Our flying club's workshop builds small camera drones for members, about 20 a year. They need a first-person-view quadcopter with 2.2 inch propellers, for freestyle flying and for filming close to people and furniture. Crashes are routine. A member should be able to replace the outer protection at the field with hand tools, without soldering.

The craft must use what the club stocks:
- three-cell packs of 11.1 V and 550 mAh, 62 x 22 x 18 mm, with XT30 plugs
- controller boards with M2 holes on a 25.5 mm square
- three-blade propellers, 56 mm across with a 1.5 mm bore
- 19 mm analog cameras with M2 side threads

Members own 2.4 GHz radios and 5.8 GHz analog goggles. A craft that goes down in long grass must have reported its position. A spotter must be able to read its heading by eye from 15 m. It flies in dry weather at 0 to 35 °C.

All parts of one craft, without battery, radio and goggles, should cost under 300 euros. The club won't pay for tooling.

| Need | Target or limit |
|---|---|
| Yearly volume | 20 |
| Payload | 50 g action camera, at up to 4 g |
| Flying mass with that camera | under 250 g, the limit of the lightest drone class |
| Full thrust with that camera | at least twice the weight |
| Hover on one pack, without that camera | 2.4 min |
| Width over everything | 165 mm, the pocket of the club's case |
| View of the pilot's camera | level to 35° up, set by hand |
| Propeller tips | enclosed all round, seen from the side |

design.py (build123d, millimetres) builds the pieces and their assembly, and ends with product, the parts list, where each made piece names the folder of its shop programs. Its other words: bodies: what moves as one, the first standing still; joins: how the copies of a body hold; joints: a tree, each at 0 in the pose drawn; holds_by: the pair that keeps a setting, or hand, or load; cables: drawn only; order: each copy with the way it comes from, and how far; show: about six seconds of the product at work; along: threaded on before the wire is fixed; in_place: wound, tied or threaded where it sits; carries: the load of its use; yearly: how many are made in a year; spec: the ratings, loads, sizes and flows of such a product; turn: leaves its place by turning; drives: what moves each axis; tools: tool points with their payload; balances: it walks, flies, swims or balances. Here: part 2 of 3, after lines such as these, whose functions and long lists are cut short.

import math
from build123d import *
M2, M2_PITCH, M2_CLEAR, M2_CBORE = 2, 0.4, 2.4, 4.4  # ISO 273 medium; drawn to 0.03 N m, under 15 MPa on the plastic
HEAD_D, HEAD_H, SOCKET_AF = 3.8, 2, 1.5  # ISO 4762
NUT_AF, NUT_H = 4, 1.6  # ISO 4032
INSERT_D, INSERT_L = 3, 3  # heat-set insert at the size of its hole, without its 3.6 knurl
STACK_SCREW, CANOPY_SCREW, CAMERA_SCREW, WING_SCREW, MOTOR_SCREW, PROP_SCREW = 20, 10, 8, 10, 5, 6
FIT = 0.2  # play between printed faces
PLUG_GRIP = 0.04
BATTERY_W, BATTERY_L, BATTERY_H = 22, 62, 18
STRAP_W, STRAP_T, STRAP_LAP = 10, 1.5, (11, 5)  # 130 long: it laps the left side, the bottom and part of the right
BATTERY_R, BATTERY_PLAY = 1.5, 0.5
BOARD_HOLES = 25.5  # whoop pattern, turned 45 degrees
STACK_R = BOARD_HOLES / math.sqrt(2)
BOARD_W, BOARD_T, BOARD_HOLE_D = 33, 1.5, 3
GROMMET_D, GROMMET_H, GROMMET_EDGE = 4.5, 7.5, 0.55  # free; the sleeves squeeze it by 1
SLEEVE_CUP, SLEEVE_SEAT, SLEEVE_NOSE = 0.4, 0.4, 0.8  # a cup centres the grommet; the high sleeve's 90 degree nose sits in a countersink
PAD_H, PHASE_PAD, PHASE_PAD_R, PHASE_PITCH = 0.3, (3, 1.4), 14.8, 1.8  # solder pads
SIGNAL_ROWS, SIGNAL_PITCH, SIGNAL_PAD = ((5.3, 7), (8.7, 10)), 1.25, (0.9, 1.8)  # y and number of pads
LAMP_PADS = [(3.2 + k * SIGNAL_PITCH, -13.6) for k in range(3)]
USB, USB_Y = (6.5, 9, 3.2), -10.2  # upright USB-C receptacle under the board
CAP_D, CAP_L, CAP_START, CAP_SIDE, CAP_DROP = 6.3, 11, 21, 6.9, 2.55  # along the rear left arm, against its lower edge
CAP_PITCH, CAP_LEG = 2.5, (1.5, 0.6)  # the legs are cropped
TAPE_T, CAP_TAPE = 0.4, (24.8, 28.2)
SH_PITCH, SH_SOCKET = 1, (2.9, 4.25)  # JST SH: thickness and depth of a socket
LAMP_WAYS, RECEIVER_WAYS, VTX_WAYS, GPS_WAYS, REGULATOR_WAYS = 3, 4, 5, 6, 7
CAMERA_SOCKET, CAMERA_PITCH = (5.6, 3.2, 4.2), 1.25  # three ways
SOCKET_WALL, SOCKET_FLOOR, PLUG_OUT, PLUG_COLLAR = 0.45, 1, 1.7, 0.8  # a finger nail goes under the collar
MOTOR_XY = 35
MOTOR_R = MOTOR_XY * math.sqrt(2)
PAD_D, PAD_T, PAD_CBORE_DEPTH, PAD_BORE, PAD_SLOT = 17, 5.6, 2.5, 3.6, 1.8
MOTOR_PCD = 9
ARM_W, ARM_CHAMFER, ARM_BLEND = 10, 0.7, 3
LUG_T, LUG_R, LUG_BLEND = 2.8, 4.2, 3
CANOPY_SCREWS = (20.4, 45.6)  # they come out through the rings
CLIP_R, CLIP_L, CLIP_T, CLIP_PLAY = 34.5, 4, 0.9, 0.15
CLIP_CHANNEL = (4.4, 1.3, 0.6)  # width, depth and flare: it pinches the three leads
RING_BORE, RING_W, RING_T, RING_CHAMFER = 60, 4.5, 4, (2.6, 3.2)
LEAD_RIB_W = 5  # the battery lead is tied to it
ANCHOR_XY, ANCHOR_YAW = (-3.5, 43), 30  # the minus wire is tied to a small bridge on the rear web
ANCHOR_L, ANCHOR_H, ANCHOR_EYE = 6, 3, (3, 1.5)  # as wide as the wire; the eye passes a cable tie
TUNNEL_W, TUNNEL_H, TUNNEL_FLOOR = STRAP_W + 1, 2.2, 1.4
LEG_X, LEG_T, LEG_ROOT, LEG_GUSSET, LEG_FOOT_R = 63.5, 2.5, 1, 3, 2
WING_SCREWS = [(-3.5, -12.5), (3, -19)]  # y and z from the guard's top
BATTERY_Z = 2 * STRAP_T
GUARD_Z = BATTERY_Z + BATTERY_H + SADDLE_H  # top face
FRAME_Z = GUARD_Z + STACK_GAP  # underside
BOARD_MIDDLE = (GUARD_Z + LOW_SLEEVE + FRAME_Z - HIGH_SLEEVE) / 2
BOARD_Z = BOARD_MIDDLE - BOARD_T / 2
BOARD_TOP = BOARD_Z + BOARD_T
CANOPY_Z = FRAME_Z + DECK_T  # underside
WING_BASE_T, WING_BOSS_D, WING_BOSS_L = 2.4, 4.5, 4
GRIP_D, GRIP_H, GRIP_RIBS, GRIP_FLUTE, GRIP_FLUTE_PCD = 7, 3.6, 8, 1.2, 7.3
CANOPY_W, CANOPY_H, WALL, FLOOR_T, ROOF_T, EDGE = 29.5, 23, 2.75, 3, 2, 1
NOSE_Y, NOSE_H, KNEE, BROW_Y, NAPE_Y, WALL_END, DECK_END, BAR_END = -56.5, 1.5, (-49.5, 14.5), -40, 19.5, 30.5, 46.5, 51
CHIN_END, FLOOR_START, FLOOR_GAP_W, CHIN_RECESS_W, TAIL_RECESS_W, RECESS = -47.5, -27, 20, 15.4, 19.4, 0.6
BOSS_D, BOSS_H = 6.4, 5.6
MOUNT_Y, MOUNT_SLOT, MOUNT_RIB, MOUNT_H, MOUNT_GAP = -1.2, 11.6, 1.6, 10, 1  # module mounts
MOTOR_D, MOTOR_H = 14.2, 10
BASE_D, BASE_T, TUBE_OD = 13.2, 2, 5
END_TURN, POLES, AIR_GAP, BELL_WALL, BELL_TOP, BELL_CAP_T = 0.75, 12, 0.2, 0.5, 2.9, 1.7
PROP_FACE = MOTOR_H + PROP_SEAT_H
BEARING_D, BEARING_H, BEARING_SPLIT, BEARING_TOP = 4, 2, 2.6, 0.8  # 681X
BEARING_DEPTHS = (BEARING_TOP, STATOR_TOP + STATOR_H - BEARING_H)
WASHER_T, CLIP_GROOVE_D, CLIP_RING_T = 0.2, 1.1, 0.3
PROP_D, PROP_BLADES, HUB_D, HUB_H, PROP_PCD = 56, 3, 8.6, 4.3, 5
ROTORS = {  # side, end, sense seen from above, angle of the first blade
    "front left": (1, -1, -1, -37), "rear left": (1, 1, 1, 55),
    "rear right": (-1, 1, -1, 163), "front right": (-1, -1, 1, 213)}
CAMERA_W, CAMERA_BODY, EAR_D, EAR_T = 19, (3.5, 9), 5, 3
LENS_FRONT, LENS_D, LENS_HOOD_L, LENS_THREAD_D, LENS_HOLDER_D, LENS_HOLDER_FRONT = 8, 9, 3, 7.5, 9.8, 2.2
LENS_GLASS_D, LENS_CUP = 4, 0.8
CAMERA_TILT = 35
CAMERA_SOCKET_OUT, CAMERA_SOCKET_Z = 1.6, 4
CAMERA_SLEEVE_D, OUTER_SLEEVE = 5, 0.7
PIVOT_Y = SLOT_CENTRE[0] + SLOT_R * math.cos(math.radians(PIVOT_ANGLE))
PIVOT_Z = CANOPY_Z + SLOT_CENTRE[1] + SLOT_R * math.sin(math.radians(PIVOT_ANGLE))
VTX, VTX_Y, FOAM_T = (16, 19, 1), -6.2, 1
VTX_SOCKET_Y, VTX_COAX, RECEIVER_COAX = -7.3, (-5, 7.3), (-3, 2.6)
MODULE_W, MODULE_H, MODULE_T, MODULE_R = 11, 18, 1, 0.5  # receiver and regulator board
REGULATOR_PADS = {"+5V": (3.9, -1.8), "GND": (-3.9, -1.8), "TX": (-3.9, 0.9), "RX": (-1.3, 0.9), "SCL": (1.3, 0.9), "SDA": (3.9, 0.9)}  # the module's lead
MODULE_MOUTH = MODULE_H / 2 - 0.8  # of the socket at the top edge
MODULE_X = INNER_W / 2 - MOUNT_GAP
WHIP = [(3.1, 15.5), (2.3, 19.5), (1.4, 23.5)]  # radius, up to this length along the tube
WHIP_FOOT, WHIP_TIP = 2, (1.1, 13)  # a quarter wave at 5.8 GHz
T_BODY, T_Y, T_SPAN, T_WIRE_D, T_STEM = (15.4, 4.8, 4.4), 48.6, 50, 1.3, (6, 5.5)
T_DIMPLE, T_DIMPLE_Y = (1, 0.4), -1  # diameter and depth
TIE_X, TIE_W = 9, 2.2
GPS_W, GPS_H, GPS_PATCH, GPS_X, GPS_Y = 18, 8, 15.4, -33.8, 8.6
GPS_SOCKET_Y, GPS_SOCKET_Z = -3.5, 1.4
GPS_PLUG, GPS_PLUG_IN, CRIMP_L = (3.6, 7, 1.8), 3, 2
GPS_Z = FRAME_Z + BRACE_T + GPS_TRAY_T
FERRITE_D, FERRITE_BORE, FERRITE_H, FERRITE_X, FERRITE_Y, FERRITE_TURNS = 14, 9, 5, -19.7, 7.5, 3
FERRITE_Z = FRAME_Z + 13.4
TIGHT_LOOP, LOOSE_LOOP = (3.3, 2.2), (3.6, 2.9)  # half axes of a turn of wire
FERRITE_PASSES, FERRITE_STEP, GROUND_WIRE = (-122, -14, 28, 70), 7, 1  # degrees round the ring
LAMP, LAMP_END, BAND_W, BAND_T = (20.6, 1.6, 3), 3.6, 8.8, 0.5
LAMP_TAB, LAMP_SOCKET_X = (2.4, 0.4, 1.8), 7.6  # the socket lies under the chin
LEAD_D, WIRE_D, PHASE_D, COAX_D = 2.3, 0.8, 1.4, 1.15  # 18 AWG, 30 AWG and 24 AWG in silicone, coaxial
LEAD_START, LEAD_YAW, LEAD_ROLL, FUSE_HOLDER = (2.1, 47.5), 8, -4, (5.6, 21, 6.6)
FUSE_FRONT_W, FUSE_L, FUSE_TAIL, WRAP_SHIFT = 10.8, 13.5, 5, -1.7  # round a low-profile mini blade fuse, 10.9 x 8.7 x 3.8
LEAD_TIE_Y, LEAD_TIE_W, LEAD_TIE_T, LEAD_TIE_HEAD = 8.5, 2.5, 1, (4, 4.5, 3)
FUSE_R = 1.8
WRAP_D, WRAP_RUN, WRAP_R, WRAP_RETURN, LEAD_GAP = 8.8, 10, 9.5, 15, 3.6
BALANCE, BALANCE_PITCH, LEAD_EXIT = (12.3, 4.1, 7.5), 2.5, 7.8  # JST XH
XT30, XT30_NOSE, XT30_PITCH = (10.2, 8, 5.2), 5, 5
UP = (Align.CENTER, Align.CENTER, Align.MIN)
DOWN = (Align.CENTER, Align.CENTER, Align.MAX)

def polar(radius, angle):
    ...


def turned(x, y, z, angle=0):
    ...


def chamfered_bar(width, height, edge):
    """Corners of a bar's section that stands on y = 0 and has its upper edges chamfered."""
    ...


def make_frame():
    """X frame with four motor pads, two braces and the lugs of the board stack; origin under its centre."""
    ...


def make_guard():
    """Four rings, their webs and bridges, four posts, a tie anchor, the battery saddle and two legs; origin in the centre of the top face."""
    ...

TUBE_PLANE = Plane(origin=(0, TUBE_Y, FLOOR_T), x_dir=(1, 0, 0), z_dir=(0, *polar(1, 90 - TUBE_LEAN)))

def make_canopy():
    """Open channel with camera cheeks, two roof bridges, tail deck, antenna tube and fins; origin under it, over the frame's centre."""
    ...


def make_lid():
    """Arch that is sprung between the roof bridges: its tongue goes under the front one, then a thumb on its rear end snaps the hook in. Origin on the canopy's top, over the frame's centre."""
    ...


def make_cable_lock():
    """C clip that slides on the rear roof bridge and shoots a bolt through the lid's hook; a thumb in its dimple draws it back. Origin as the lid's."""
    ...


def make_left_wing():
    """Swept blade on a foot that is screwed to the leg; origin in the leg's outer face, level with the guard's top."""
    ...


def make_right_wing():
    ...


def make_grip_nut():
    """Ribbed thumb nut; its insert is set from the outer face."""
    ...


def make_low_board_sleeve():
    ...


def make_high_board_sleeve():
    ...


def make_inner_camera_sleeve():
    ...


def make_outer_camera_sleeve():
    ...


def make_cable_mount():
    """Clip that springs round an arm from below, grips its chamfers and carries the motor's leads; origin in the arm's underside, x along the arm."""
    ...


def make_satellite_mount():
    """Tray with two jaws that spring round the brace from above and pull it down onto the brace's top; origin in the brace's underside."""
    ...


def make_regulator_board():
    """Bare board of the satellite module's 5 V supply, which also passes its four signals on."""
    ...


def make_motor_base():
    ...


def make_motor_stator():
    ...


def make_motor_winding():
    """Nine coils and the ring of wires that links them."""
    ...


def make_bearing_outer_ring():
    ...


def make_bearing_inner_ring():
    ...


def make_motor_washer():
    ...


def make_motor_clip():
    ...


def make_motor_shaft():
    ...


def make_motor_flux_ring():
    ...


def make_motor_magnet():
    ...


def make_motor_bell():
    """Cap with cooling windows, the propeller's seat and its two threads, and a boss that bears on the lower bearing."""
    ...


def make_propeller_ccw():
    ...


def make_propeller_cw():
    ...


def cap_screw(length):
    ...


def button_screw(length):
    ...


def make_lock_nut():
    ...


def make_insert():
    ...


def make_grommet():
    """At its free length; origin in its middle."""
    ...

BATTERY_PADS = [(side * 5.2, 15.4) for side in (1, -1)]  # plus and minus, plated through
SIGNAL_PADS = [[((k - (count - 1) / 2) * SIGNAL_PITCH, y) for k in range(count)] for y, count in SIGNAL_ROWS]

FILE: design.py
def make_flight_controller():
    """Flight controller and four speed controllers on one board, with a corner to the nose."""
    with BuildPart() as board:
        with BuildSketch():
            RectangleRounded(BOARD_W, BOARD_W, (BOARD_W - BOARD_HOLES) / 2, rotation=45)
            with PolarLocations(STACK_R, 4):
                Circle(BOARD_HOLE_D / 2, mode=Mode.SUBTRACT)
        extrude(amount=BOARD_T)
        with Locations((0, 0, BOARD_T)):
            for x, y, size in ((0, -5.5, (7, 7, 1)),  # processor
                               (6.5, -2, (3, 3, 0.9)),  # gyro and accelerometer
                               (-6.5, -2, (4, 4, 0.9)),  # on-screen display
                               (-2, -12, (2, 2.5, 0.9)),  # barometer
                               (-12, -2, (3, 3, 2)),  # coil of the 5 V regulator
                               (-12, 2, (3, 3, 2)),  # coil of the 9 V regulator
                               (11.5, -0.5, (3, 3.2, 0.7))):  # current shunt
                with Locations((x, y)):
                    Box(*size, align=UP)
            with Locations(*SIGNAL_PADS[0], *SIGNAL_PADS[1], *LAMP_PADS):
                Box(*SIGNAL_PAD, PAD_H, align=UP)
        with Locations(*[(x, y, BOARD_T / 2) for x, y in BATTERY_PADS]):
            Box(3.4, 3.4, BOARD_T + 2 * PAD_H, rotation=(0, 0, 45))
        with PolarLocations(PHASE_PAD_R, 4, 45):
            with GridLocations(0, PHASE_PITCH, 1, 3):
                Box(*PHASE_PAD, PAD_H, align=DOWN)
        with GridLocations(18, 0, 2, 1):  # each speed controller: three dual transistors, and a processor with their driver
            with GridLocations(3.6, 3.6, 2, 3):
                Box(3.2, 3.2, 0.9, align=DOWN)
        with GridLocations(4.4, 4.4, 2, 2):
            Box(3.6, 3.6, 0.9, align=DOWN)
    return board.part


def socket(length, width, height):
    """A shroud that opens toward +z, with a key in one corner."""
    with BuildPart() as shroud:
        Box(length, width, height, align=UP)
        with Locations((0, 0, SOCKET_FLOOR)):
            Box(length - 2 * SOCKET_WALL, width - 2 * SOCKET_WALL, height, align=UP, mode=Mode.SUBTRACT)
        with Locations(((length - 2 * SOCKET_WALL - 0.4) / 2, (width - 2 * SOCKET_WALL - 0.4) / 2, SOCKET_FLOOR)):
            Box(0.4, 0.4, height - SOCKET_FLOOR, align=UP)
    return shroud.part


def plug(length, width, height):
    """The housing for a socket of these sizes, with a collar to pull it by; origin as the socket's."""
    with BuildPart() as housing:
        with Locations((0, 0, SOCKET_FLOOR)):
            Box(length - 2 * SOCKET_WALL + PLUG_GRIP, width - 2 * SOCKET_WALL + PLUG_GRIP, height + PLUG_OUT - SOCKET_FLOOR, align=UP)
        with Locations(((length - 2 * SOCKET_WALL - 0.4) / 2, (width - 2 * SOCKET_WALL - 0.4) / 2, SOCKET_FLOOR)):
            Box(0.5, 0.5, height + PLUG_OUT, align=UP, mode=Mode.SUBTRACT)
        with Locations((0, 0, height + PLUG_OUT)):
            Box(length, width - 2 * SOCKET_WALL + PLUG_GRIP, PLUG_COLLAR, align=DOWN)
    return housing.part


def sh_size(ways):
    return (ways + 2) * SH_PITCH, *SH_SOCKET


# where each unit has its socket
CAMERA_PORT = Pos(0, CAMERA_BODY[1] + CAMERA_SOCKET_OUT - CAMERA_SOCKET[2], CAMERA_SOCKET_Z) * Rot(-90, 0, 0)
VTX_PORT = Pos(0, VTX_SOCKET_Y, FOAM_T + VTX[2])
MODULE_PORT = Pos(0, MODULE_MOUTH - SH_SOCKET[1], MODULE_T + SH_SOCKET[0] / 2) * Rot(-90, 0, 0)
LAMP_PORT = Pos(LAMP_SOCKET_X, -LAMP[1] / 2, -SH_SOCKET[0] / 2) * Rot(-90, 0, 0)


def make_camera_plug():
    return plug(*CAMERA_SOCKET)


def make_transmitter_plug():
    return plug(*sh_size(VTX_WAYS))


def make_receiver_plug():
    return plug(*sh_size(RECEIVER_WAYS))


def make_lamp_plug():
    return plug(*sh_size(LAMP_WAYS))


def make_regulator_socket():
    return socket(*sh_size(REGULATOR_WAYS))


def make_regulator_plug():
    return plug(*sh_size(REGULATOR_WAYS))


def make_usb_socket():
    """It opens toward -z; origin in the board's underside."""
    depth, width, height = USB
    with BuildPart() as usb:
        with BuildSketch():
            RectangleRounded(width, height, 1.2)
        extrude(amount=-depth)
        with BuildSketch(Plane.XY.offset(-depth)):
            RectangleRounded(width - 0.6, height - 0.6, 1)
            Rectangle(6.7, 0.7, mode=Mode.SUBTRACT)
        extrude(amount=depth - 0.3, mode=Mode.SUBTRACT)
    return usb.part


def make_capacitor():
    """Can along x; two silicone leads from its cropped legs to the battery pads let the board float. Origin in the sealed end."""
    leg_l, leg_t = CAP_LEG
    with BuildPart() as cap:
        with BuildSketch(Plane.YZ):
            Circle(CAP_D / 2)
        extrude(amount=CAP_L)
        fillet(cap.edges().filter_by(GeomType.CIRCLE), 0.5)
        with Locations(*[(0, 0, way * CAP_PITCH / 2) for way in (-1, 1)]):
            Box(leg_l, leg_t, leg_t, align=(Align.MAX, Align.CENTER, Align.CENTER))
    return cap.part


def make_capacitor_tape():
    """Fabric tape that is wound round the capacitor, the rear left arm and its motor's leads; origin under the frame's centre, x along the arm."""
    with BuildPart() as tape:
        with BuildSketch(Plane.YZ.offset(CAP_TAPE[0])):
            Rectangle(CLIP_CHANNEL[0], PHASE_D + 2 * FIT, align=(Align.CENTER, Align.MAX))
            Polygon(*chamfered_bar(ARM_W, PAD_T, ARM_CHAMFER), align=None)
            with Locations((-CAP_SIDE, -CAP_DROP)):
                Circle(CAP_D / 2)
            inside = make_hull()
            offset(amount=TAPE_T)
            add(inside, mode=Mode.SUBTRACT)
        extrude(amount=CAP_TAPE[1] - CAP_TAPE[0])
    return tape.part


def make_camera():
    """19 mm case with an ear on each side; the lens looks along -y. Origin between the two side threads."""
    front, back = CAMERA_BODY
    with BuildPart() as camera:
        with BuildSketch(Plane.XZ.offset(-front)):
            RectangleRounded(CAMERA_W, CAMERA_W, 2.5)
        extrude(amount=front - back)
        chamfer(camera.faces().filter_by(Axis.Y).edges(), 0.8)
        with BuildSketch(Plane.YZ.offset(CAMERA_W / 2 - EAR_T), Plane.YZ.offset(-CAMERA_W / 2)):
            Circle(EAR_D / 2)
            Rectangle(front + 1, EAR_D, align=(Align.MIN, Align.CENTER))
            Circle(M2 / 2, mode=Mode.SUBTRACT)
        extrude(amount=EAR_T)
        with BuildSketch():
            hood = LENS_HOOD_L - LENS_FRONT
            Polygon((0, front), (0, LENS_CUP - LENS_FRONT), (LENS_GLASS_D / 2 + 0.4, LENS_CUP - LENS_FRONT), (LENS_D / 2 - 0.9, -LENS_FRONT), (LENS_D / 2 - 0.3, -LENS_FRONT), (LENS_D / 2, 0.3 - LENS_FRONT), (LENS_D / 2, hood),
                    (LENS_THREAD_D / 2, hood), (LENS_THREAD_D / 2, -LENS_HOLDER_FRONT), (LENS_HOLDER_D / 2, -LENS_HOLDER_FRONT), (LENS_HOLDER_D / 2, front), align=None)
        revolve(axis=Axis.Y)
        with Locations(CAMERA_PORT):
            Box(*CAMERA_SOCKET, align=UP, mode=Mode.SUBTRACT)
            add(socket(*CAMERA_SOCKET))
    return camera.part


def make_camera_lens():
    with BuildPart() as lens:
        with BuildSketch():
            with BuildLine():
                seat = LENS_CUP - LENS_FRONT
                Polyline((0, 0.1 - LENS_FRONT), (0, seat), (LENS_GLASS_D / 2, seat))
                RadiusArc((LENS_GLASS_D / 2, seat), (0, 0.1 - LENS_FRONT), 3.3)
            make_face()
        revolve(axis=Axis.Y)
    return lens.part


def make_video_transmitter():
    """Board with a shield can, its plug's socket and a U.FL socket. Layout"""
    width, length, thickness = VTX
    with BuildPart() as vtx:
        with BuildSketch(Plane.XY.offset(FOAM_T)):
            RectangleRounded(width, length, 1.5)
        extrude(amount=thickness)
        with Locations((0, 0, FOAM_T + thickness)):
            Box(width - 3, length - 9, 2, align=UP)
            with Locations(VTX_COAX):
                Cylinder(1.1, 1.8, align=UP)
        with Locations(VTX_PORT):
            add(socket(*sh_size(VTX_WAYS)))
    return vtx.part


def make_foam_pad():
    with BuildPart() as pad:
        Box(VTX[0] - 3, VTX[1] - 3, FOAM_T, align=UP)
    return pad.part


def make_receiver():
    """Board with its radio, processor, its plug's socket and a U.FL socket. Layout"""
    with BuildPart() as receiver:
        Box(MODULE_W, MODULE_H, MODULE_T, align=UP)
        with Locations((0, -6, MODULE_T), (0, -1, MODULE_T)):
            Box(4.5, 4.5, 0.9, align=UP)
        with Locations((*RECEIVER_COAX, MODULE_T)):
            Cylinder(1.1, 1.6, align=UP)
        with Locations(MODULE_PORT):
            add(socket(*sh_size(RECEIVER_WAYS)))
    return receiver.part


def make_video_antenna():
    """Sleeve dipole, taped to fill the tube; origin where the tube's axis meets the deck."""
    with BuildPart() as antenna:
        with BuildSketch(Plane.XZ):
            outline, start = [(0, WHIP_FOOT)], WHIP_FOOT
            for radius, end in WHIP:
                outline += [(radius, start), (radius, end - 0.8), (radius - 0.25, end)]
                start = end
            Polygon(*outline, (0, start), align=None)
        revolve(axis=Axis.Z)
    return antenna.part


def make_antenna_whip():
    with BuildPart() as whip:
        Cylinder(WHIP_TIP[0] / 2, WHIP_TIP[1], align=UP)
    return whip.part


def make_receiver_antenna():
    """T dipole; origin under the middle of its body."""
    width, length, height = T_BODY
    with BuildPart() as antenna:
        with BuildSketch() as plan:
            stem_w, stem_l = T_STEM
            half = [(stem_w / 2 - 0.8, -length / 2 - stem_l), (stem_w / 2, -length / 2), (width / 2, 0.8 - length / 2), (width / 2, length / 2 - 0.5), (stem_w / 2, length / 2)]
            Polygon(*half, *[(-x, y) for x, y in half[::-1]], align=None)
            fillet(plan.vertices(), 0.8)
        extrude(amount=height)
        chamfer(antenna.faces().sort_by(Axis.Z)[-1].edges(), 0.5)
        with Locations((0, T_DIMPLE_Y, height)):
            Hole(T_DIMPLE[0] / 2, T_DIMPLE[1])
        with BuildSketch(Plane.XY.offset(height / 2)):
            tip = T_SPAN / 2
            half = [(tip, 0), (tip, 0.8), (tip - 0.6, 1.2), (tip - 4.5, 1.2), (tip - 5.5, T_WIRE_D / 2)]
            Polygon(*half, *[(-x, y) for x, y in half[::-1]], align=None)
        revolve(axis=Axis((0, 0, height / 2), (1, 0, 0)))
    return antenna.part


def make_antenna_tie():
    """Tape round the tail bar and the dipole's wire; origin under the canopy."""
    with BuildPart() as tie:
        with BuildSketch(Plane.YZ):
            with Locations((DECK_END, 0)):
                Rectangle(BAR_END - DECK_END, FLOOR_T, align=Align.MIN)
            with Locations((T_Y, FLOOR_T + T_BODY[2] / 2)):
                Circle(T_WIRE_D / 2)
            inside = make_hull()
            offset(amount=TAPE_T)
            add(inside, mode=Mode.SUBTRACT)
        extrude(amount=TIE_W / 2, both=True)
    return tie.part


def make_satellite_module():
    """Board, shield and ceramic patch in a shrink sleeve; its socket faces +x."""
    with BuildPart() as module:
        for z, width in ((0, GPS_W), (GPS_H - 2, GPS_W), (GPS_H, GPS_PATCH)):
            with BuildSketch(Plane.XY.offset(z)):
                RectangleRounded(width, width, 1.8 if width == GPS_W else 1)
        loft(ruled=True)
        with Locations((GPS_W / 2, GPS_SOCKET_Y, GPS_SOCKET_Z)):
            Box(2 * GPS_PLUG_IN, *GPS_PLUG[1:], mode=Mode.SUBTRACT)
    return module.part


def make_satellite_plug():
    """JST SH, six ways; origin in the module's side."""
    length, width, height = GPS_PLUG
    with BuildPart() as housing:
        with Locations((-GPS_PLUG_IN, 0, 0)):
            Box(length, width + PLUG_GRIP, height + PLUG_GRIP, align=(Align.MIN, Align.CENTER, Align.CENTER))
        with BuildSketch(Plane.YZ.offset(length - GPS_PLUG_IN)):
            with GridLocations(SH_PITCH, 0, GPS_WAYS, 1):
                Circle(WIRE_D / 2)
        extrude(amount=-CRIMP_L, mode=Mode.SUBTRACT)
    return housing.part


def ferrite_turns(k):
    """Wire k of six, from the module's plug three times through the ring; measured from the ring's centre."""
    middle, (along_r, out_r) = (FERRITE_D + FERRITE_BORE) / 4, TIGHT_LOOP if k == GROUND_WIRE else LOOSE_LOOP
    passes = [first + FERRITE_STEP * k for first in FERRITE_PASSES]
    points = [(GPS_X + GPS_W / 2 + GPS_PLUG[0] - GPS_PLUG_IN - FERRITE_X, GPS_Y + GPS_SOCKET_Y + (k - 2.5) * SH_PITCH - FERRITE_Y, GPS_Z + GPS_SOCKET_Z - FERRITE_Z)]
    for step in range(8 * FERRITE_TURNS + 1):
        turn, part = divmod(step, 8)
        out, along = polar(1, 45 * part)
        angle = passes[turn] + (passes[min(turn + 1, FERRITE_TURNS)] - passes[turn]) * part / 8
        points.append((along_r * along, *polar(middle + out_r * out, angle)))
    return points


def make_ferrite_winding():
    """The lead's ground wire, on whose turns the ring hangs; origin in the ring's centre."""
    points = ferrite_turns(GROUND_WIRE)
    with BuildPart() as winding:
        with BuildLine():
            path = Line(Vector(points[0]) - Vector(CRIMP_L, 0, 0), points[0])
            Spline(*points, tangents=((1, 0, 0), (1, 0, 0)), tangent_scalars=(1, 1))
        with BuildSketch(Plane(path @ 0, z_dir=path % 0)):
            Circle(WIRE_D / 2)
        sweep()
    return winding.part


def make_ferrite_ring():
    with BuildPart() as ferrite:
        Cylinder(FERRITE_D / 2, FERRITE_H)
        Hole(FERRITE_BORE / 2)
        fillet(ferrite.edges().filter_by(GeomType.CIRCLE), 0.7)
    return ferrite.part


def make_nose_lamp():
    """Bar of four colour LEDs that looks along -y; origin at the lower edge of its back."""
    width, depth, height = LAMP
    with BuildPart() as lamp:
        Box(width, depth / 2, height, align=(Align.CENTER, Align.MAX, Align.MIN))
        with Locations((0, -depth / 4, height / 2)):
            Box(width + 2 * LAMP_TAB[0], *LAMP_TAB[1:])
        with Locations((0, -depth / 2, height / 2)):
            with GridLocations(width / 4, 0, 4, 1):
                Box(3.5, depth / 2, height - 0.6, align=(Align.CENTER, Align.MAX, Align.CENTER))
        with Locations(LAMP_PORT):
            add(socket(*sh_size(LAMP_WAYS)))
    return lamp.part

def make_lamp_end():
    """Shrink cap over the tab at the lamp's end, which it covers from +x."""
    with BuildPart() as end:
        Box(LAMP_END, LAMP[1] + 0.4, LAMP[2], align=(Align.CENTER, Align.MAX, Align.MIN))
        fillet(end.edges().group_by(Axis.Y)[0], 0.7)
        with Locations((-LAMP_END / 2, -LAMP[1] / 4, LAMP[2] / 2)):
            Box(*LAMP_TAB, align=(Align.MIN, Align.CENTER, Align.CENTER), mode=Mode.SUBTRACT)
    return end.part


def make_lamp_band():
    """Clear tape wound round the chin and the lamp; origin under the canopy."""
    with BuildPart() as band:
        with BuildSketch(Plane.YZ):
            front = NOSE_Y - LAMP[1]
            inside = Polygon((front, 0), (CHIN_END, 0), (CHIN_END, FLOOR_T - RECESS), (NOSE_Y, LAMP[2]), (front, LAMP[2]), align=None)
            offset(amount=BAND_T)
            add(inside, mode=Mode.SUBTRACT)
        extrude(amount=BAND_W / 2, both=True)
    return band.part


def make_battery():
    """Three pouch cells in a sleeve; the leads leave at +y."""
    with BuildPart() as battery:
        Box(BATTERY_W, BATTERY_L, BATTERY_H, align=UP)
        fillet(battery.edges().filter_by(Axis.Y), BATTERY_R)
        chamfer(battery.faces().filter_by(Axis.Y).edges(), 0.8)
    return battery.part


def make_balance_plug():
    """Four-way charging plug, tucked against the battery's end."""
    width, depth, height = BALANCE
    with BuildPart() as housing:
        Box(width, depth, height, align=(Align.CENTER, Align.MIN, Align.MIN))
        with Locations((0, depth, 0)):
            with GridLocations(3 * BALANCE_PITCH, 0, 2, 1):
                Box(0.8, 0.7, height - 2, align=(Align.CENTER, Align.MIN, Align.MIN))
    return housing.part


def make_battery_strap():
    """Hook-and-loop strap through the saddle's tunnel and round the battery, its end lapped under it; origin under the battery."""
    left, right = STRAP_LAP
    with BuildPart() as strap:
        with BuildSketch(Plane.XZ) as loop:
            Rectangle(BATTERY_W, BATTERY_H + TUNNEL_FLOOR, align=(Align.CENTER, Align.MIN))
            inside = fillet(loop.vertices().group_by(Axis.Y)[0], BATTERY_R)
            first_turn = offset(amount=STRAP_T)
            offset(amount=STRAP_T)
            with Locations((0, left)):
                Rectangle(2 * BATTERY_W, BATTERY_H, align=(Align.CENTER, Align.MIN), mode=Mode.SUBTRACT)
            with Locations((0, right)):
                Rectangle(BATTERY_W, BATTERY_H, align=(Align.MAX, Align.MIN), mode=Mode.SUBTRACT)
            add(first_turn)
            add(inside, mode=Mode.SUBTRACT)
        extrude(amount=STRAP_W / 2, both=True)
    return strap.part


WRAP_MOUTH = Pos(WRAP_SHIFT, FUSE_HOLDER[1], FUSE_HOLDER[2] / 2) * Rot(0, LEAD_ROLL, 0)
WRAP_BORE = (WRAP_D / 2 - 2 * TAPE_T, WRAP_D / 2 - 1 - 2 * TAPE_T)


def make_fuse_holder():
    """Blade fuse that is soldered into the plus wire, in shrink tube and tape, with a tail on which the lead's wrap starts; origin under its front end."""
    width, length, height = FUSE_HOLDER
    with BuildPart() as holder:
        for y, across in ((0, FUSE_FRONT_W), (FUSE_L, FUSE_FRONT_W), ((FUSE_L + length) / 2, width + 1), (length, width)):
            with BuildSketch(Plane.XZ.offset(-y)):
                RectangleRounded(across, height, FUSE_R, align=(Align.CENTER, Align.MIN))
        loft(ruled=True)
        with BuildSketch(Plane(WRAP_MOUTH * Plane.XZ.location)):
            Ellipse(*WRAP_BORE)
            Rectangle(WRAP_D, WRAP_D, align=(Align.MIN, Align.CENTER), mode=Mode.INTERSECT)
        extrude(amount=-FUSE_TAIL)
    return holder.part


def make_lead_tie():
    """Cable tie round the fuse holder and the guard's rib, which takes a pull off the board's pads; origin as the holder's."""
    slant = math.tan(math.radians(LEAD_YAW))
    rib_x, rib_w = LEAD_TIE_Y * slant - LEAD_START[0], LEAD_RIB_W + (LEAD_TIE_W + 1) * slant
    with BuildPart() as tie:
        with BuildSketch(Plane.XZ.offset(-LEAD_TIE_Y)):
            RectangleRounded(FUSE_FRONT_W, FUSE_HOLDER[2], FUSE_R, align=(Align.CENTER, Align.MIN))
            with Locations((rib_x, 0)):
                Rectangle(rib_w, RING_T, align=(Align.CENTER, Align.MAX))
            inside = make_hull()
            offset(amount=LEAD_TIE_T)
            add(inside, mode=Mode.SUBTRACT)
        extrude(amount=LEAD_TIE_W / 2, both=True)
        with Locations((rib_x, LEAD_TIE_Y, -RING_T - LEAD_TIE_T / 2)):
            Box(*LEAD_TIE_HEAD, align=DOWN)
    return tie.part


def make_minus_wire_tie():
    """Cable tie through the guard's anchor and round the minus wire, which it keeps out of the rear right propeller; origin on the wire's axis."""
    with BuildPart() as tie:
        with BuildSketch(Plane.XZ):
            Circle(LEAD_D / 2)
            with Locations((0, -LEAD_D / 2)):
                Rectangle(LEAD_D, ANCHOR_H - ANCHOR_EYE[1], align=(Align.CENTER, Align.MAX))
            inside = make_hull()
            offset(amount=LEAD_TIE_T)
            add(inside, mode=Mode.SUBTRACT)
        extrude(amount=LEAD_TIE_W / 2, both=True)
        with Locations((0, 0, (LEAD_D + LEAD_TIE_T) / 2)):
            Box(*LEAD_TIE_HEAD, align=UP)
    return tie.part


def make_lead_wrap():
    """Fabric tape round both battery wires, which turn down and forward to the plug; origin in its front mouth."""
    with BuildPart() as wrap:
        with BuildLine(Plane.YZ):
            Line((0, 0), (WRAP_RUN, 0))
            ThreePointArc((WRAP_RUN, 0), (WRAP_RUN + WRAP_R, -WRAP_R), (WRAP_RUN, -2 * WRAP_R))
            Line((WRAP_RUN, -2 * WRAP_R), (WRAP_RUN - WRAP_RETURN, -2 * WRAP_R))
        with BuildSketch(Plane.XZ):
            Ellipse(WRAP_D / 2, WRAP_D / 2 - 1)
            Ellipse(*WRAP_BORE, mode=Mode.SUBTRACT)
        sweep()
    return wrap.part


def xt30_section(width, height):
    """Outline of the AMASS XT30U, square on the plus side (+x) and round on the minus side, so that it mates one way only."""
    with BuildSketch(Plane.XZ) as section:
        Rectangle(width, height)
        fillet(section.vertices().group_by(Axis.X)[0], height / 2 - 0.4)
    return section.sketch


def make_xt30_male():
    """Its shroud opens toward -y; origin at the solder cups."""
    width, length, height = XT30
    with BuildPart() as male:
        extrude(xt30_section(width, height), amount=length)
        extrude(xt30_section(width - 1.4, height - 1.4).moved(Location((0, -length, 0))), amount=-XT30_NOSE, mode=Mode.SUBTRACT)
    return male.part


def make_xt30_female():
    width, length, height = XT30
    with BuildPart() as female:
        extrude(xt30_section(width, height), amount=length - 1)
        extrude(xt30_section(width - 1.4 + PLUG_GRIP, height - 1.4 + PLUG_GRIP), amount=-XT30_NOSE)
    return female.part


# ================================================================ places
FLIP = Rot(180, 0, 0)
SIDES = (1, -1)
OUTWARD = {side: Rot(0, 90 * side, 0) for side in SIDES}
MOTORS = [turned(side * MOTOR_XY, end * MOTOR_XY, FRAME_Z) for side, end, _, _ in ROTORS.values()]
BELLS = [motor * Rot(0, 0, angle) for motor, (*_, angle) in zip(MOTORS, ROTORS.values())]
ARMS = [turned(0, 0, 0, math.degrees(math.atan2(end, side))) for side, end, _, _ in ROTORS.values()]
STACK = [Pos(*polar(STACK_R, angle)) for angle in (0, 90, 180, 270)]
BOSSES = GridLocations(*CANOPY_SCREWS, 2, 2).locations
WING_BOLTS = [Pos(side * LEG_X, y, GUARD_Z + z) * OUTWARD[side] for side in SIDES for y, z in WING_SCREWS]
GRIP_AT = LEG_T + WING_BOSS_L
BOARD = Pos(0, 0, BOARD_Z)
CAPACITOR = ARMS[1] * Pos(CAP_START, -CAP_SIDE, FRAME_Z - CAP_DROP)
CANOPY = Pos(0, 0, CANOPY_Z)
ROOF = Pos(0, 0, CANOPY_Z + CANOPY_H)
CAMERA = Location((0, PIVOT_Y, PIVOT_Z), (-CAMERA_TILT, 0, 0))
CHEEKS = [Pos(0, PIVOT_Y, PIVOT_Z) * OUTWARD[side] for side in SIDES]
TRANSMITTER = Pos(0, VTX_Y, CANOPY_Z + FLOOR_T)
RECEIVER, REGULATOR = (Plane((side * MODULE_X, MOUNT_Y, CANOPY_Z + FLOOR_T + MODULE_H / 2), x_dir=(0, -side, 0), z_dir=(-side, 0, 0)).location for side in SIDES)
WHIP_AT = CANOPY * TUBE_PLANE.location
DIPOLE = Pos(0, T_Y, CANOPY_Z + FLOOR_T)
SATELLITE = Pos(GPS_X, GPS_Y, GPS_Z)
FERRITE = Pos(FERRITE_X, FERRITE_Y, FERRITE_Z)
NOSE_LAMP = CANOPY * Pos(0, NOSE_Y, 0)
BALANCE_PLUG = Pos(0, BATTERY_L / 2, BATTERY_Z + 1)
FUSE = turned(*LEAD_START, GUARD_Z, LEAD_YAW)
MINUS_TIE = turned(*ANCHOR_XY, GUARD_Z + ANCHOR_H + LEAD_D / 2, ANCHOR_YAW)
WRAP = FUSE * WRAP_MOUTH
PLUG = WRAP * Pos(0, WRAP_RUN - WRAP_RETURN, -2 * WRAP_R)
BATTERY_PLUG = PLUG * Pos(0, -XT30[1], 0)

if __name__ == "__main__":
    motor_base, motor_stator, motor_winding, motor_shaft = make_motor_base(), make_motor_stator(), make_motor_winding(), make_motor_shaft()
    motor_bell, flux_ring, magnet, washer, circlip = make_motor_bell(), make_motor_flux_ring(), make_motor_magnet(), make_motor_washer(), make_motor_clip()
    outer_ring, inner_ring = make_bearing_outer_ring(), make_bearing_inner_ring()
    prop_cw, prop_ccw, motor_screw, prop_screw = make_propeller_cw(), make_propeller_ccw(), button_screw(MOTOR_SCREW), button_screw(PROP_SCREW)
    stack_screw, canopy_screw, camera_screw, wing_screw = (cap_screw(length) for length in (STACK_SCREW, CANOPY_SCREW, CAMERA_SCREW, WING_SCREW))
    insert, lock_nut, grommet, grip_nut, cable_mount = make_insert(), make_lock_nut(), make_grommet(), make_grip_nut(), make_cable_mount()
    low_sleeve, high_sleeve, inner_sleeve, outer_sleeve = make_low_board_sleeve(), make_high_board_sleeve(), make_inner_camera_sleeve(), make_outer_camera_sleeve()
    antenna_tie, lamp_end = make_antenna_tie(), make_lamp_end()
    assembly = Compound(children=[
        Pos(0, 0, FRAME_Z) * make_frame(),  # Frame-1
        Pos(0, 0, GUARD_Z) * make_guard(),  # Guard-1
        CANOPY * make_canopy(),  # Canopy-1
        ROOF * make_lid(),  # Lid-1
        ROOF * make_cable_lock(),  # Cable lock-1
        Pos(LEG_X + LEG_T, 0, GUARD_Z) * make_left_wing(),  # Left wing-1
        Pos(-LEG_X - LEG_T, 0, GUARD_Z) * make_right_wing(),  # Right wing-1
        *[at * FLIP * wing_screw for at in WING_BOLTS],  # Wing screw
        *[at * Pos(0, 0, GRIP_AT) * grip_nut for at in WING_BOLTS],  # Grip nut
        *[at * Pos(0, 0, GUARD_Z) * insert for at in STACK],  # Insert
        *[at * Pos(0, 0, CANOPY_Z + BOSS_H) * insert for at in BOSSES],  # Insert
        *[at * Pos(0, 0, GRIP_AT + GRIP_H) * insert for at in WING_BOLTS],  # Insert
        *[at * Pos(0, 0, FRAME_Z + HEAD_H) * FLIP * canopy_screw for at in BOSSES],  # Canopy screw
        *[at * Pos(0, 0, FRAME_Z + LUG_T) * stack_screw for at in STACK],  # Stack screw
        *[at * Pos(0, 0, FRAME_Z + SLEEVE_SEAT) * FLIP * high_sleeve for at in STACK],  # High board sleeve
        *[at * Pos(0, 0, BOARD_MIDDLE) * grommet for at in STACK],  # Grommet
        *[at * Pos(0, 0, GUARD_Z) * low_sleeve for at in STACK],  # Low board sleeve
        *[at * Pos(0, 0, GUARD_Z - INSERT_L - NUT_H) * lock_nut for at in STACK],  # Lock nut
        BOARD * make_flight_controller(),  # Flight controller-1
        BOARD * Pos(0, USB_Y, 0) * make_usb_socket(),  # USB socket-1
        CAPACITOR * make_capacitor(),  # Capacitor-1
        ARMS[1] * Pos(0, 0, FRAME_Z) * make_capacitor_tape(),  # Capacitor tape-1
        *[arm * Pos(CLIP_R, 0, FRAME_Z) * cable_mount for arm in ARMS],  # Cable mount
        *[at * motor_base for at in MOTORS],  # Motor base
        *[at * motor_stator for at in MOTORS],  # Motor stator
        *[at * motor_winding for at in MOTORS],  # Motor winding
        *[at * Pos(0, 0, -depth) * outer_ring for at in MOTORS for depth in BEARING_DEPTHS],  # Bearing outer ring
        *[at * Pos(0, 0, -depth) * inner_ring for at in BELLS for depth in BEARING_DEPTHS],  # Bearing inner ring
        *[at * motor_shaft for at in BELLS],  # Motor shaft
        *[at * Pos(0, 0, WASHER_T - BEARING_TOP) * washer for at in BELLS],  # Motor washer
        *[at * Pos(0, 0, WASHER_T + CLIP_RING_T - BEARING_TOP) * circlip for at in BELLS],  # Motor clip
        *[at * motor_bell for at in BELLS],  # Motor bell
        *[at * flux_ring for at in BELLS],  # Motor flux ring
        *[at * Rot(0, 0, pole * 360 / POLES) * magnet for at in BELLS for pole in range(POLES)],  # Motor magnet
        *[at * Pos(*polar(MOTOR_PCD / 2, angle), PAD_T - PAD_CBORE_DEPTH) * motor_screw for at in MOTORS for angle in (0, 90, 180, 270)],  # Motor screw
        *[at * Pos(0, 0, -PROP_FACE) * prop_cw for at in BELLS[0::2]],  # Propeller CW
        BELLS[1] * Pos(0, 0, -PROP_FACE) * prop_ccw,  # Propeller CCW-1
        BELLS[3] * Pos(0, 0, -PROP_FACE) * prop_ccw,  # Smoke propeller CCW-1
        *[at * Pos(0, side * PROP_PCD / 2, -PROP_FACE - HUB_H) * FLIP * prop_screw for at in BELLS for side in SIDES],  # Propeller screw
        CAMERA * make_camera(),  # Camera-1
        CAMERA * make_camera_lens(),  # Camera lens-1
        CAMERA * CAMERA_PORT * make_camera_plug(),  # Camera plug-1
        *[at * Pos(0, 0, CAMERA_W / 2) * inner_sleeve for at in CHEEKS],  # Inner camera sleeve
        *[at * Pos(0, 0, CANOPY_W / 2) * outer_sleeve for at in CHEEKS],  # Outer camera sleeve
        *[at * Pos(0, 0, CANOPY_W / 2 + OUTER_SLEEVE) * camera_screw for at in CHEEKS],  # Camera screw
        TRANSMITTER * make_foam_pad(),  # Foam pad-1
        TRANSMITTER * make_video_transmitter(),  # Video transmitter-1
        TRANSMITTER * VTX_PORT * make_transmitter_plug(),  # Transmitter plug-1
        RECEIVER * make_receiver(),  # Receiver-1
        RECEIVER * MODULE_PORT * make_receiver_plug(),  # Receiver plug-1
        REGULATOR * make_regulator_board(),  # Regulator board-1
        REGULATOR * MODULE_PORT * make_regulator_socket(),  # Regulator socket-1
        REGULATOR * MODULE_PORT * make_regulator_plug(),  # Regulator plug-1
        WHIP_AT * make_video_antenna(),  # Video antenna-1
        WHIP_AT * Pos(0, 0, WHIP[-1][1]) * make_antenna_whip(),  # Antenna whip-1
        DIPOLE * make_receiver_antenna(),  # Receiver antenna-1
        *[CANOPY * Pos(side * TIE_X, 0, 0) * antenna_tie for side in SIDES],  # Antenna tie
        Pos(-MOTOR_XY, GPS_Y, FRAME_Z) * make_satellite_mount(),  # Satellite mount-1
        SATELLITE * make_satellite_module(),  # Satellite module-1
        SATELLITE * Pos(GPS_W / 2, GPS_SOCKET_Y, GPS_SOCKET_Z) * make_satellite_plug(),  # Satellite plug-1
        FERRITE * OUTWARD[1] * make_ferrite_ring(),  # Ferrite ring-1
        FERRITE * make_ferrite_winding(),  # Ferrite winding-1
        NOSE_LAMP * make_nose_lamp(),  # Nose lamp-1
        NOSE_LAMP * LAMP_PORT * make_lamp_plug(),  # Lamp plug-1
        *[NOSE_LAMP * Pos(0, 0, LAMP[2] / 2) * Rot(0, turn, 0) * Pos((LAMP[0] + LAMP_END) / 2, 0, -LAMP[2] / 2) * lamp_end for turn in (0, 180)],  # Lamp end
        CANOPY * make_lamp_band(),  # Lamp band-1
        Pos(0, 0, BATTERY_Z) * make_battery(),  # Battery-1
        Pos(0, 0, BATTERY_Z) * make_battery_strap(),  # Battery strap-1
        BALANCE_PLUG * make_balance_plug(),  # Balance plug-1
        FUSE * make_fuse_holder(),  # Fuse holder-1
        FUSE * make_lead_tie(),  # Lead tie-1
        MINUS_TIE * make_minus_wire_tie(),  # Minus wire tie-1
        WRAP * make_lead_wrap(),  # Lead wrap-1
        PLUG * make_xt30_male(),  # XT30 plug-1
        BATTERY_PLUG * make_xt30_female(),  # Battery plug-1
    ])


# ================================================================ harness
def wire(diameter, colour, points, on_camera=0):
    """A cable through the points; the first on_camera of them tilt with the camera."""
    spots = [Vector(p) for p in points]
    ways = [(after - before).normalized() for before, after in zip(spots[:1] + spots, spots[1:] + spots[-1:])]
    return {"d": diameter, "finish": f"{colour} plastic",
            "through": [["camera" if k < on_camera else "frame", tuple(p), tuple(w)] for k, (p, w) in enumerate(zip(spots, ways))]}


def on(place, x, y, z):
    return tuple((place * Pos(x, y, z)).position)


def bent(diameter, corners):
    """Points along straight runs between the corners, which are rounded to three diameters."""
    spots, radius = [Vector(p) for p in corners], 3 * diameter
    points = spots[:1]
    for before, corner, after in zip(spots, spots[1:], spots[2:]):
        back, ahead = (before - corner).normalized(), (after - corner).normalized()
        half = math.radians(back.get_angle(ahead)) / 2
        leg, sag = radius / math.tan(half), radius / math.sin(half) - radius
        points += [corner + back * leg, corner + (back + ahead).normalized() * sag, corner + ahead * leg] if leg > diameter / 2 else [corner]
    return points + spots[-1:]


def riser(row, pad, height):
    """From a corner at this height over the canopy's floor, down through floor and frame to a pad of the board."""
    x, y = SIGNAL_PADS[row][pad]
    return [(x, y, FLOOR_Z + height), (x, y, BOARD_TOP + PAD_H)]


def from_plug(port, across, out, depth=SH_SOCKET[1]):
    """A wire's end in a plug, and a point straight out from it."""
    return [on(port, across, 0, depth + PLUG_OUT + run) for run in (0, out)]


def over_the_top(module, way, pad):
    """From the plug of a module on the wall, in a loop under the lid that lets the plug be pulled, and down to the board."""
    start, (x, y, z) = from_plug(module * MODULE_PORT, way * SH_PITCH, 3.1 * WIRE_D)
    inner = x - math.copysign(6.4 * WIRE_D, x)
    return bent(WIRE_D, [start, (x, y, z), (inner, y, z), (inner, y, FLOOR_Z + 14.5 + 0.3 * (y - MOUNT_Y)), *riser(1, pad, 8)])


def satellite_run(k):
    """From the module's socket, three times through the ferrite, along the wall and in at the window."""
    points = [on(FERRITE, *p) for p in ferrite_turns(k)][-1 if k == GROUND_WIRE else 0:]
    wall, layer, tier = -CANOPY_W / 2, k % 3, k // 3
    _, y, z = points[-1]
    return points + [(wall - 1.4, y - 3.5, z - 0.3 - 0.3 * k), (wall - 0.7 - 0.5 * layer, -4, FLOOR_Z + 8 - 0.9 * tier - 0.5 * layer), (wall - 1.2 - 0.9 * layer, -13, FLOOR_Z + 6.5 - 0.9 * tier),
                     (wall - 1.4 - 0.7 * layer, -19.5, FLOOR_Z + 6.5 - 0.9 * tier), (wall + WALL / 2, -22.6 - 0.9 * layer, FLOOR_Z + 6.8 - 0.9 * tier)]


FLOOR_Z = CANOPY_Z + FLOOR_T
UNDER_ARM, UNDER_BOARD, OVER_BOARD = FRAME_Z - PHASE_D / 2, BOARD_Z - PAD_H - PHASE_D / 2, BOARD_TOP + PAD_H + PHASE_D / 2
phase_wires = [wire(PHASE_D, "black", bent(PHASE_D, [on(arm, r, pitch * way, z) for r, pitch, z in (
    (MOTOR_R - 4.9, 1.1, FRAME_Z - 1.9), (MOTOR_R - 10, 1.45, UNDER_ARM), (24, 1.45, UNDER_ARM), (19.4, PHASE_PITCH, UNDER_BOARD), (PHASE_PAD_R, PHASE_PITCH, UNDER_BOARD))])) for arm in ARMS for way in (-1, 0, 1)]
capacitor_wires = [wire(PHASE_D, colour, bent(PHASE_D, [on(CAPACITOR, -CAP_LEG[0], 0, way * CAP_PITCH / 2), on(CAPACITOR, -8.4, 0, way * CAP_PITCH / 2), *corners, (*pad, OVER_BOARD)]))
                   for colour, way, corners, pad in (("red", -1, [], BATTERY_PADS[0]), ("black", 1, [(7.8, 12.2, OVER_BOARD + 2.4), (-1.5, 12.2, OVER_BOARD + 1)], BATTERY_PADS[1]))]

LEAD_Z = GUARD_Z + FUSE_HOLDER[2] / 2
plus_pad, minus_pad = (on(BOARD, x, y, -PAD_H - LEAD_D / 2) for x, y in BATTERY_PADS)
down_the_wrap = {side: [on(WRAP, side * LEAD_GAP / 2, 1, 0)] + [on(WRAP, side * LEAD_GAP / 2, WRAP_RUN + y, z - WRAP_R) for y, z in (polar(WRAP_R, a) for a in (90, 60, 30, 0, -30, -60, -90))]
                 + [on(PLUG, side * XT30_PITCH / 2, 0, 0)] for side in SIDES}
power_wires = [
    wire(LEAD_D, "red", [plus_pad, (4.5, 19, LEAD_Z), (3, 34, LEAD_Z), on(FUSE, 0, -6, FUSE_HOLDER[2] / 2), on(FUSE, 0, 0, FUSE_HOLDER[2] / 2)]),
    wire(LEAD_D, "red", [on(WRAP, LEAD_GAP / 2, FUSE_TAIL, 0)] + down_the_wrap[1][1:]),
    wire(LEAD_D, "black", bent(LEAD_D, [minus_pad, (-4.5, 19, LEAD_Z), *[on(MINUS_TIE, 0, run, 0) for run in (-4, 0, 17)], on(WRAP, -3, -2.5, 0.3), on(WRAP, -2.3, 0.5, 0)]) + down_the_wrap[-1][1:]),
    *[wire(LEAD_D, colour, [on(BATTERY_PLUG, side * XT30_PITCH / 2, y, 0) for y in (1 - XT30[1], -XT30[1])] + [(side * LEAD_EXIT, BATTERY_L / 2 + y, BATTERY_Z + BATTERY_H / 2 + 2) for y in (1, 0)])
      for side, colour in ((1, "red"), (-1, "black"))],
    *[wire(WIRE_D, colour, [on(BALANCE_PLUG, (1.5 - k) * BALANCE_PITCH, y, z) for y, z in ((BALANCE[1] / 2 + 0.8, BALANCE[2]), (BALANCE[1] / 2 + 0.8, BALANCE[2] + 3), (0, BALANCE[2] + 6))])
      for k, colour in enumerate(("red", "yellow", "blue", "black"))]]

signal_wires = [
    *[wire(WIRE_D, colour, satellite_run(k) + bent(WIRE_D, [(-9.5, -22.2 - 0.9 * (k % 3), FLOOR_Z + 6.8 - 0.9 * (k // 3) + 0.4), (lane, -18.6, z), (lane, y, z), (x, y, z)]))
      for k, (colour, pad) in enumerate(zip(("red", "black", "yellow", "green", "white", "purple"), REGULATOR_PADS.values()))
      for x, y, z in [on(REGULATOR, *pad, MODULE_T)] for lane in [x + 2.6 + 0.32 * (y - MOUNT_Y + 3.9)]],
    *[wire(WIRE_D, colour, over_the_top(REGULATOR, way, 5 - k))
      for k, (way, colour) in enumerate(((-3, "yellow"), (-2, "green"), (-1, "black"), (0, "red"), (2, "white"), (3, "purple")))],
    *[wire(WIRE_D, colour, over_the_top(RECEIVER, 1.5 - k, 6 + k)) for k, colour in enumerate(("red", "black", "white", "yellow"))],
    *[wire(WIRE_D, colour, bent(WIRE_D, [*from_plug(TRANSMITTER * VTX_PORT, (k - 2) * SH_PITCH, 3.6), (k - 2, -8.5, FLOOR_Z + 11.5), (SIGNAL_PADS[0][k][0] / 2 - 0.4, -3, FLOOR_Z + 5), *riser(0, k, 5)]))
      for k, colour in enumerate(("red", "black", "yellow", "green"))],
    *[wire(WIRE_D, colour, from_plug(CAMERA * CAMERA_PORT, (k - 1) * CAMERA_PITCH, 1.5, CAMERA_SOCKET[2])
           + bent(WIRE_D, [(k + 1.6, -23.6, FLOOR_Z + 3.6), (k + 4.4, -19.5, FLOOR_Z + 6), (k + 4.4, -12, FLOOR_Z + 13), (k + 3, -3, FLOOR_Z + 5), *riser(0, 4 + k, 5)]), 2)
      for k, colour in enumerate(("red", "black", "yellow"))],
    *[wire(WIRE_D, colour, bent(WIRE_D, [*from_plug(NOSE_LAMP * LAMP_PORT, (k - 1) * SH_PITCH, 2), (10.8 + k, -45, CANOPY_Z - 1.2), (10.8 + k, -34, CANOPY_Z - 1.6), (4.4 + k, -27, FRAME_Z - 2),
                                         (3.6 + 0.85 * k, -18.5, BOARD_TOP + 1.2), (*LAMP_PADS[k], BOARD_TOP + PAD_H + WIRE_D / 2)]))
      for k, colour in enumerate(("red", "white", "black"))],
    wire(COAX_D, "black", [on(TRANSMITTER, VTX_COAX[0] - 0.6 * run, VTX_COAX[1] + run, FOAM_T + VTX[2] + 1.3) for run in (0.95, 2.6)] + [(-7.4, 9, FLOOR_Z + 3.3), (-3.9, 17, FLOOR_Z + 3), (0, 23, FLOOR_Z + 4.4), on(WHIP_AT, 0, -WHIP[0][0], 4)]),
    wire(COAX_D, "black", [on(RECEIVER, RECEIVER_COAX[0] - run, RECEIVER_COAX[1], MODULE_T + 1.3) for run in (1.1, 3.5)] + [(8.6, 13, FLOOR_Z + 9), (9.8, 24, FLOOR_Z + 4.5), (7.6, 30.5, FLOOR_Z + 2.6), (2.6, 37, FLOOR_Z + 2.2), on(DIPOLE, 0, -T_BODY[1] / 2 - T_STEM[1], T_BODY[2] / 2)])]


# ================================================================ product
def copies(name, first, count=1):
    return [f"{name}-{first + k}" for k in range(count)]


def made(folder, material, finish, **more):
    return {"folder": folder, "material": material, "finish": finish, **more}


def bought(name, finish, grams, material=None, **more):
    return {"bought": name, "finish": finish, "grams": grams, **({"material": material} if material else {}), **more}


def thread(male, start, end):
    return {"male": male, "d": M2, "pitch": M2_PITCH, "from": start, "to": end}


def put(names, way, travel=30):
    return {"put": names, "from": way, "travel": travel}


LOCKED = "with nylon thread lock patch"  # a liquid locker would craze the plastics
MOTOR = "brushless motor 1104, 7200 rpm/V, 11.1 V, 10 A peak"
CONTROLLER = "flight controller with four 35 A speed controllers, 11.1 V, 5 V 2 A and 9 V 2 A out, holes 25.5"
CAMERA_UNIT = "analog camera 19 x 19, PAL, 5 V 0.6 W"

LAMP_UNIT = "colour LED bar WS2812, 5 V 0.6 W"
WHIP_UNIT = "whip antenna 5.8 GHz with U.FL lead"
GPS_LEAD = "six-wire lead with JST SH plug, 30 AWG silicone wire"
BATTERY_UNIT = "LiPo battery 3S 11.1 V 550 mAh 75C"
CABLE_TIE = "cable tie 2.5 x 100, 80 N, cut off"
ABOVE, BELOW, FRONT, REAR = (0, 0, 1), (0, 0, -1), (0, -1, 0), (0, 1, 0)
PROPELLERS = ["Propeller CW-1", "Propeller CCW-1", "Propeller CW-2", "Smoke propeller CCW-1"]
STATORS = [[f"Motor {part}-{n + 1}" for part in ("base", "stator", "winding")] + copies("Bearing outer ring", 2 * n + 1, 2) for n in range(4)]
ROTOR_PARTS = [[f"Motor {part}-{n + 1}" for part in ("bell", "flux ring", "shaft", "washer", "clip")] + copies("Bearing inner ring", 2 * n + 1, 2) + copies("Motor magnet", POLES * n + 1, POLES) for n in range(4)]
PLUGS = {"Camera": "Camera", "Transmitter": "Video transmitter", "Receiver": "Receiver", "Regulator": "Regulator socket", "Lamp": "Nose lamp"}
TORQUE_PER_AMP = 60 / (2 * math.pi * 7200)  # N m, from the motor's 7200 rpm per volt

product = {
    "name": "Printed 2.2 inch FPV cinewhoop",
    "yearly": 20,
    "balances": True,
    "pieces": {
        "Frame": made("frame", "ASA", "#34363a plastic"),
        "Guard": made("guard", "PA12", "white plastic"),
        "Canopy": made("canopy", "PA12", "white plastic"),
        "Lid": made("lid", "PETG", "black plastic", flexible=True),
        "Cable lock": made("cable_lock", "PETG", "#1b2552 plastic"),
        "Left wing": made("left_wing", "PLA", "#c76f9f plastic"),
        "Right wing": made("right_wing", "PLA", "#c76f9f plastic"),
        "Grip nut": made("grip_nut", "PETG", "#0e1020 plastic"),
        "High board sleeve": made("high_board_sleeve", "PETG", "#1b2552 plastic"),
        "Low board sleeve": made("low_board_sleeve", "PETG", "#1b2552 plastic"),
        "Inner camera sleeve": made("inner_camera_sleeve", "PETG", "#0e1020 plastic"),
        "Outer camera sleeve": made("outer_camera_sleeve", "PETG", "#0e1020 plastic"),
        "Cable mount": made("cable_mount", "PETG", "black plastic", flexible=True),
        "Satellite mount": made("satellite_mount", "PETG", "black plastic", flexible=True),
        "Regulator board": made("regulator_board", "FR4", "green plastic"),
        "Stack screw": {"bought": f"ISO4762 M2x{STACK_SCREW} {LOCKED}", "finish": "stainless steel"},
        "Canopy screw": {"bought": f"ISO4762 M2x{CANOPY_SCREW} {LOCKED}", "finish": "stainless steel"},
        "Camera screw": {"bought": f"ISO4762 M2x{CAMERA_SCREW} {LOCKED}", "finish": "stainless steel"},
        "Wing screw": {"bought": f"ISO4762 M2x{WING_SCREW} {LOCKED}", "finish": "stainless steel"},
        "Lock nut": {"bought": "ISO4032 M2"},  # jammed against the insert from below, metal on metal, once the stack screw is tight
        "Insert": {"bought": f"INSERT M2x{INSERT_L}"},
        "Motor screw": bought(f"button head socket screw M2x{MOTOR_SCREW} {LOCKED}", "stainless steel", 0.17, "steel", threads=[thread(True, (0, 0, 0), (0, 0, -MOTOR_SCREW))]),
        "Propeller screw": bought(f"button head socket screw M2x{PROP_SCREW} {LOCKED}", "blackened steel", 0.19, "steel", threads=[thread(True, (0, 0, 0), (0, 0, -PROP_SCREW))]),  # takes 1.7 of the bell's thread; thrust presses the hub onto the bell
        "Grommet": bought(f"damping grommet M2 x {GROMMET_H} for a 3 mm hole", "black rubber", 0.1, "silicone"),
        "Motor base": bought(MOTOR, "#2b2b2e paint", 0.55, "aluminium", threads=[thread(False, (*polar(MOTOR_PCD / 2, a), 0), (*polar(MOTOR_PCD / 2, a), -BASE_T)) for a in (0, 90, 180, 270)]),
        "Motor stator": bought(MOTOR, "#3d7a45 paint", 1.15, "steel"),
        "Motor winding": bought(MOTOR, "copper", 0.85, "copper"),
        "Bearing outer ring": bought(MOTOR, "steel", 0.08, "steel"),
        "Bearing inner ring": bought(MOTOR, "steel", 0.05, "steel"),
        "Motor shaft": bought(MOTOR, "steel", 0.2, "steel"),
        "Motor washer": bought(MOTOR, "brass", 0.006, "brass"),
        "Motor clip": bought(MOTOR, "steel", 0.01, "steel"),
        "Motor bell": bought(MOTOR, "#2b2b2e paint", 0.57, "aluminium", threads=[thread(False, (0, side * PROP_PCD / 2, -PROP_FACE), (0, side * PROP_PCD / 2, BELL_CAP_T - MOTOR_H)) for side in SIDES]),
        "Motor flux ring": bought(MOTOR, "#3a3a3d paint", 0.9, "steel"),
        "Motor magnet": bought(MOTOR, "nickel", 0.07, "steel"),
        "Propeller CW": bought("propeller 2218, three blades, 56 mm, 1.5 bore, clockwise", "#17181a plastic", 0.7, "PC"),
        "Propeller CCW": bought("propeller 2218, three blades, 56 mm, 1.5 bore, anticlockwise", "#17181a plastic", 0.7, "PC"),
        "Smoke propeller CCW": bought("propeller 2218, three blades, 56 mm, 1.5 bore, anticlockwise, smoke", "#a8967f plastic", 0.7, "PC"),
        "Flight controller": bought(CONTROLLER, "#15202e plastic", 7),
        "USB socket": bought(CONTROLLER, "steel", 0.6),  # takes a straight plug from below, through the saddle, while the battery hangs on its lead
        "Camera plug": bought("plug 1.25 mm, three ways, keyed", "white plastic", 0.06, "PA6"),
        "Lamp plug": bought("JST SH plug, three ways, keyed", "white plastic", 0.04, "PA6"),
        "Receiver plug": bought("JST SH plug, four ways, keyed", "white plastic", 0.05, "PA6"),
        "Transmitter plug": bought("JST SH plug, five ways, keyed", "white plastic", 0.06, "PA6"),
        "Regulator plug": bought("JST SH plug, seven ways, keyed", "white plastic", 0.08, "PA6"),
        "Regulator socket": bought("JST SH socket SM07B, seven ways, side entry", "#e8e2cf plastic", 0.12, "PA6"),
        "Capacitor": bought("low-ESR electrolytic capacitor 220 uF 25 V, 6.3 x 11", "black plastic", 0.6),
        "Capacitor tape": bought("fabric harness tape", "black fabric", 0.1, "fabric"),
        "Camera": bought(CAMERA_UNIT, "black plastic", 4.5, threads=[thread(False, (side * CAMERA_W / 2, 0, 0), (side * (CAMERA_W / 2 - EAR_T), 0, 0)) for side in SIDES]),
        "Camera lens": bought(CAMERA_UNIT, "#2a2622 glass", 0.012, "glass"),
        "Video transmitter": bought("video transmitter 5.8 GHz 350 mW, 5 V 2 W", "#8c9096 plastic", 2.4),
        "Foam pad": bought("double-sided foam tape", "dark grey foam", 0.03, "foam"),
        "Receiver": bought("radio receiver 2.4 GHz, 5 V 0.3 W", "#15202e plastic", 0.7),
        "Video antenna": bought(WHIP_UNIT, "black plastic", 1),
        "Antenna whip": bought(WHIP_UNIT, "#b9b9b9 plastic", 0.03),
        "Receiver antenna": bought("T antenna 2.4 GHz with U.FL lead", "#26282b plastic", 1.2),
        "Antenna tie": bought("fabric harness tape", "black fabric", 0.02, "fabric"),
        "Satellite module": bought("GNSS module M10 with compass, 18 x 18, 5 V 0.2 W", "#202226 plastic", 7.5),
        "Satellite plug": bought(GPS_LEAD, "white plastic", 0.06),
        "Ferrite winding": bought(GPS_LEAD, "black plastic", 0.08),
        "Ferrite ring": bought("ferrite ring 14 x 9 x 5", "#1565b0 paint", 2.1, "ferrite"),
        "Nose lamp": bought(LAMP_UNIT, "white plastic", 0.4),
        "Lamp end": bought(LAMP_UNIT, "black plastic", 0.03),
        "Lamp band": bought("clear adhesive tape", "#d3d8cf plastic", 0.15, "PVC"),
        "Battery": bought(BATTERY_UNIT, "#2a2c30 plastic", 44),
        "Battery plug": bought("XT30 plug, female, 30 A", "#e0a800 plastic", 1, "PA6"),
        "Balance plug": bought(BATTERY_UNIT, "white plastic", 0.3),
        "Battery strap": bought("hook-and-loop strap 10 x 130", "black fabric", 1.2, "fabric"),
        "Fuse holder": bought("in-line low-profile mini blade fuse 30 A, in shrink tube", "black fabric", 2.5),
        "Lead tie": bought(CABLE_TIE, "black plastic", 0.15, "PA6"),
        "Minus wire tie": bought(CABLE_TIE, "black plastic", 0.1, "PA6"),
        "Lead wrap": bought("fabric harness tape", "black fabric", 0.4, "fabric"),
        "XT30 plug": bought("XT30 plug, male, 30 A", "#e0a800 plastic", 0.9, "PA6"),
    },
    "bodies": {
        "frame": ["Frame-1"],
        **{f"{name} rotor": ROTOR_PARTS[n] + [PROPELLERS[n]] + copies("Propeller screw", 2 * n + 1, 2) for n, name in enumerate(ROTORS)},
        "camera": ["Camera-1", "Camera lens-1", "Camera plug-1", *copies("Camera screw", 1, 2)],
    },
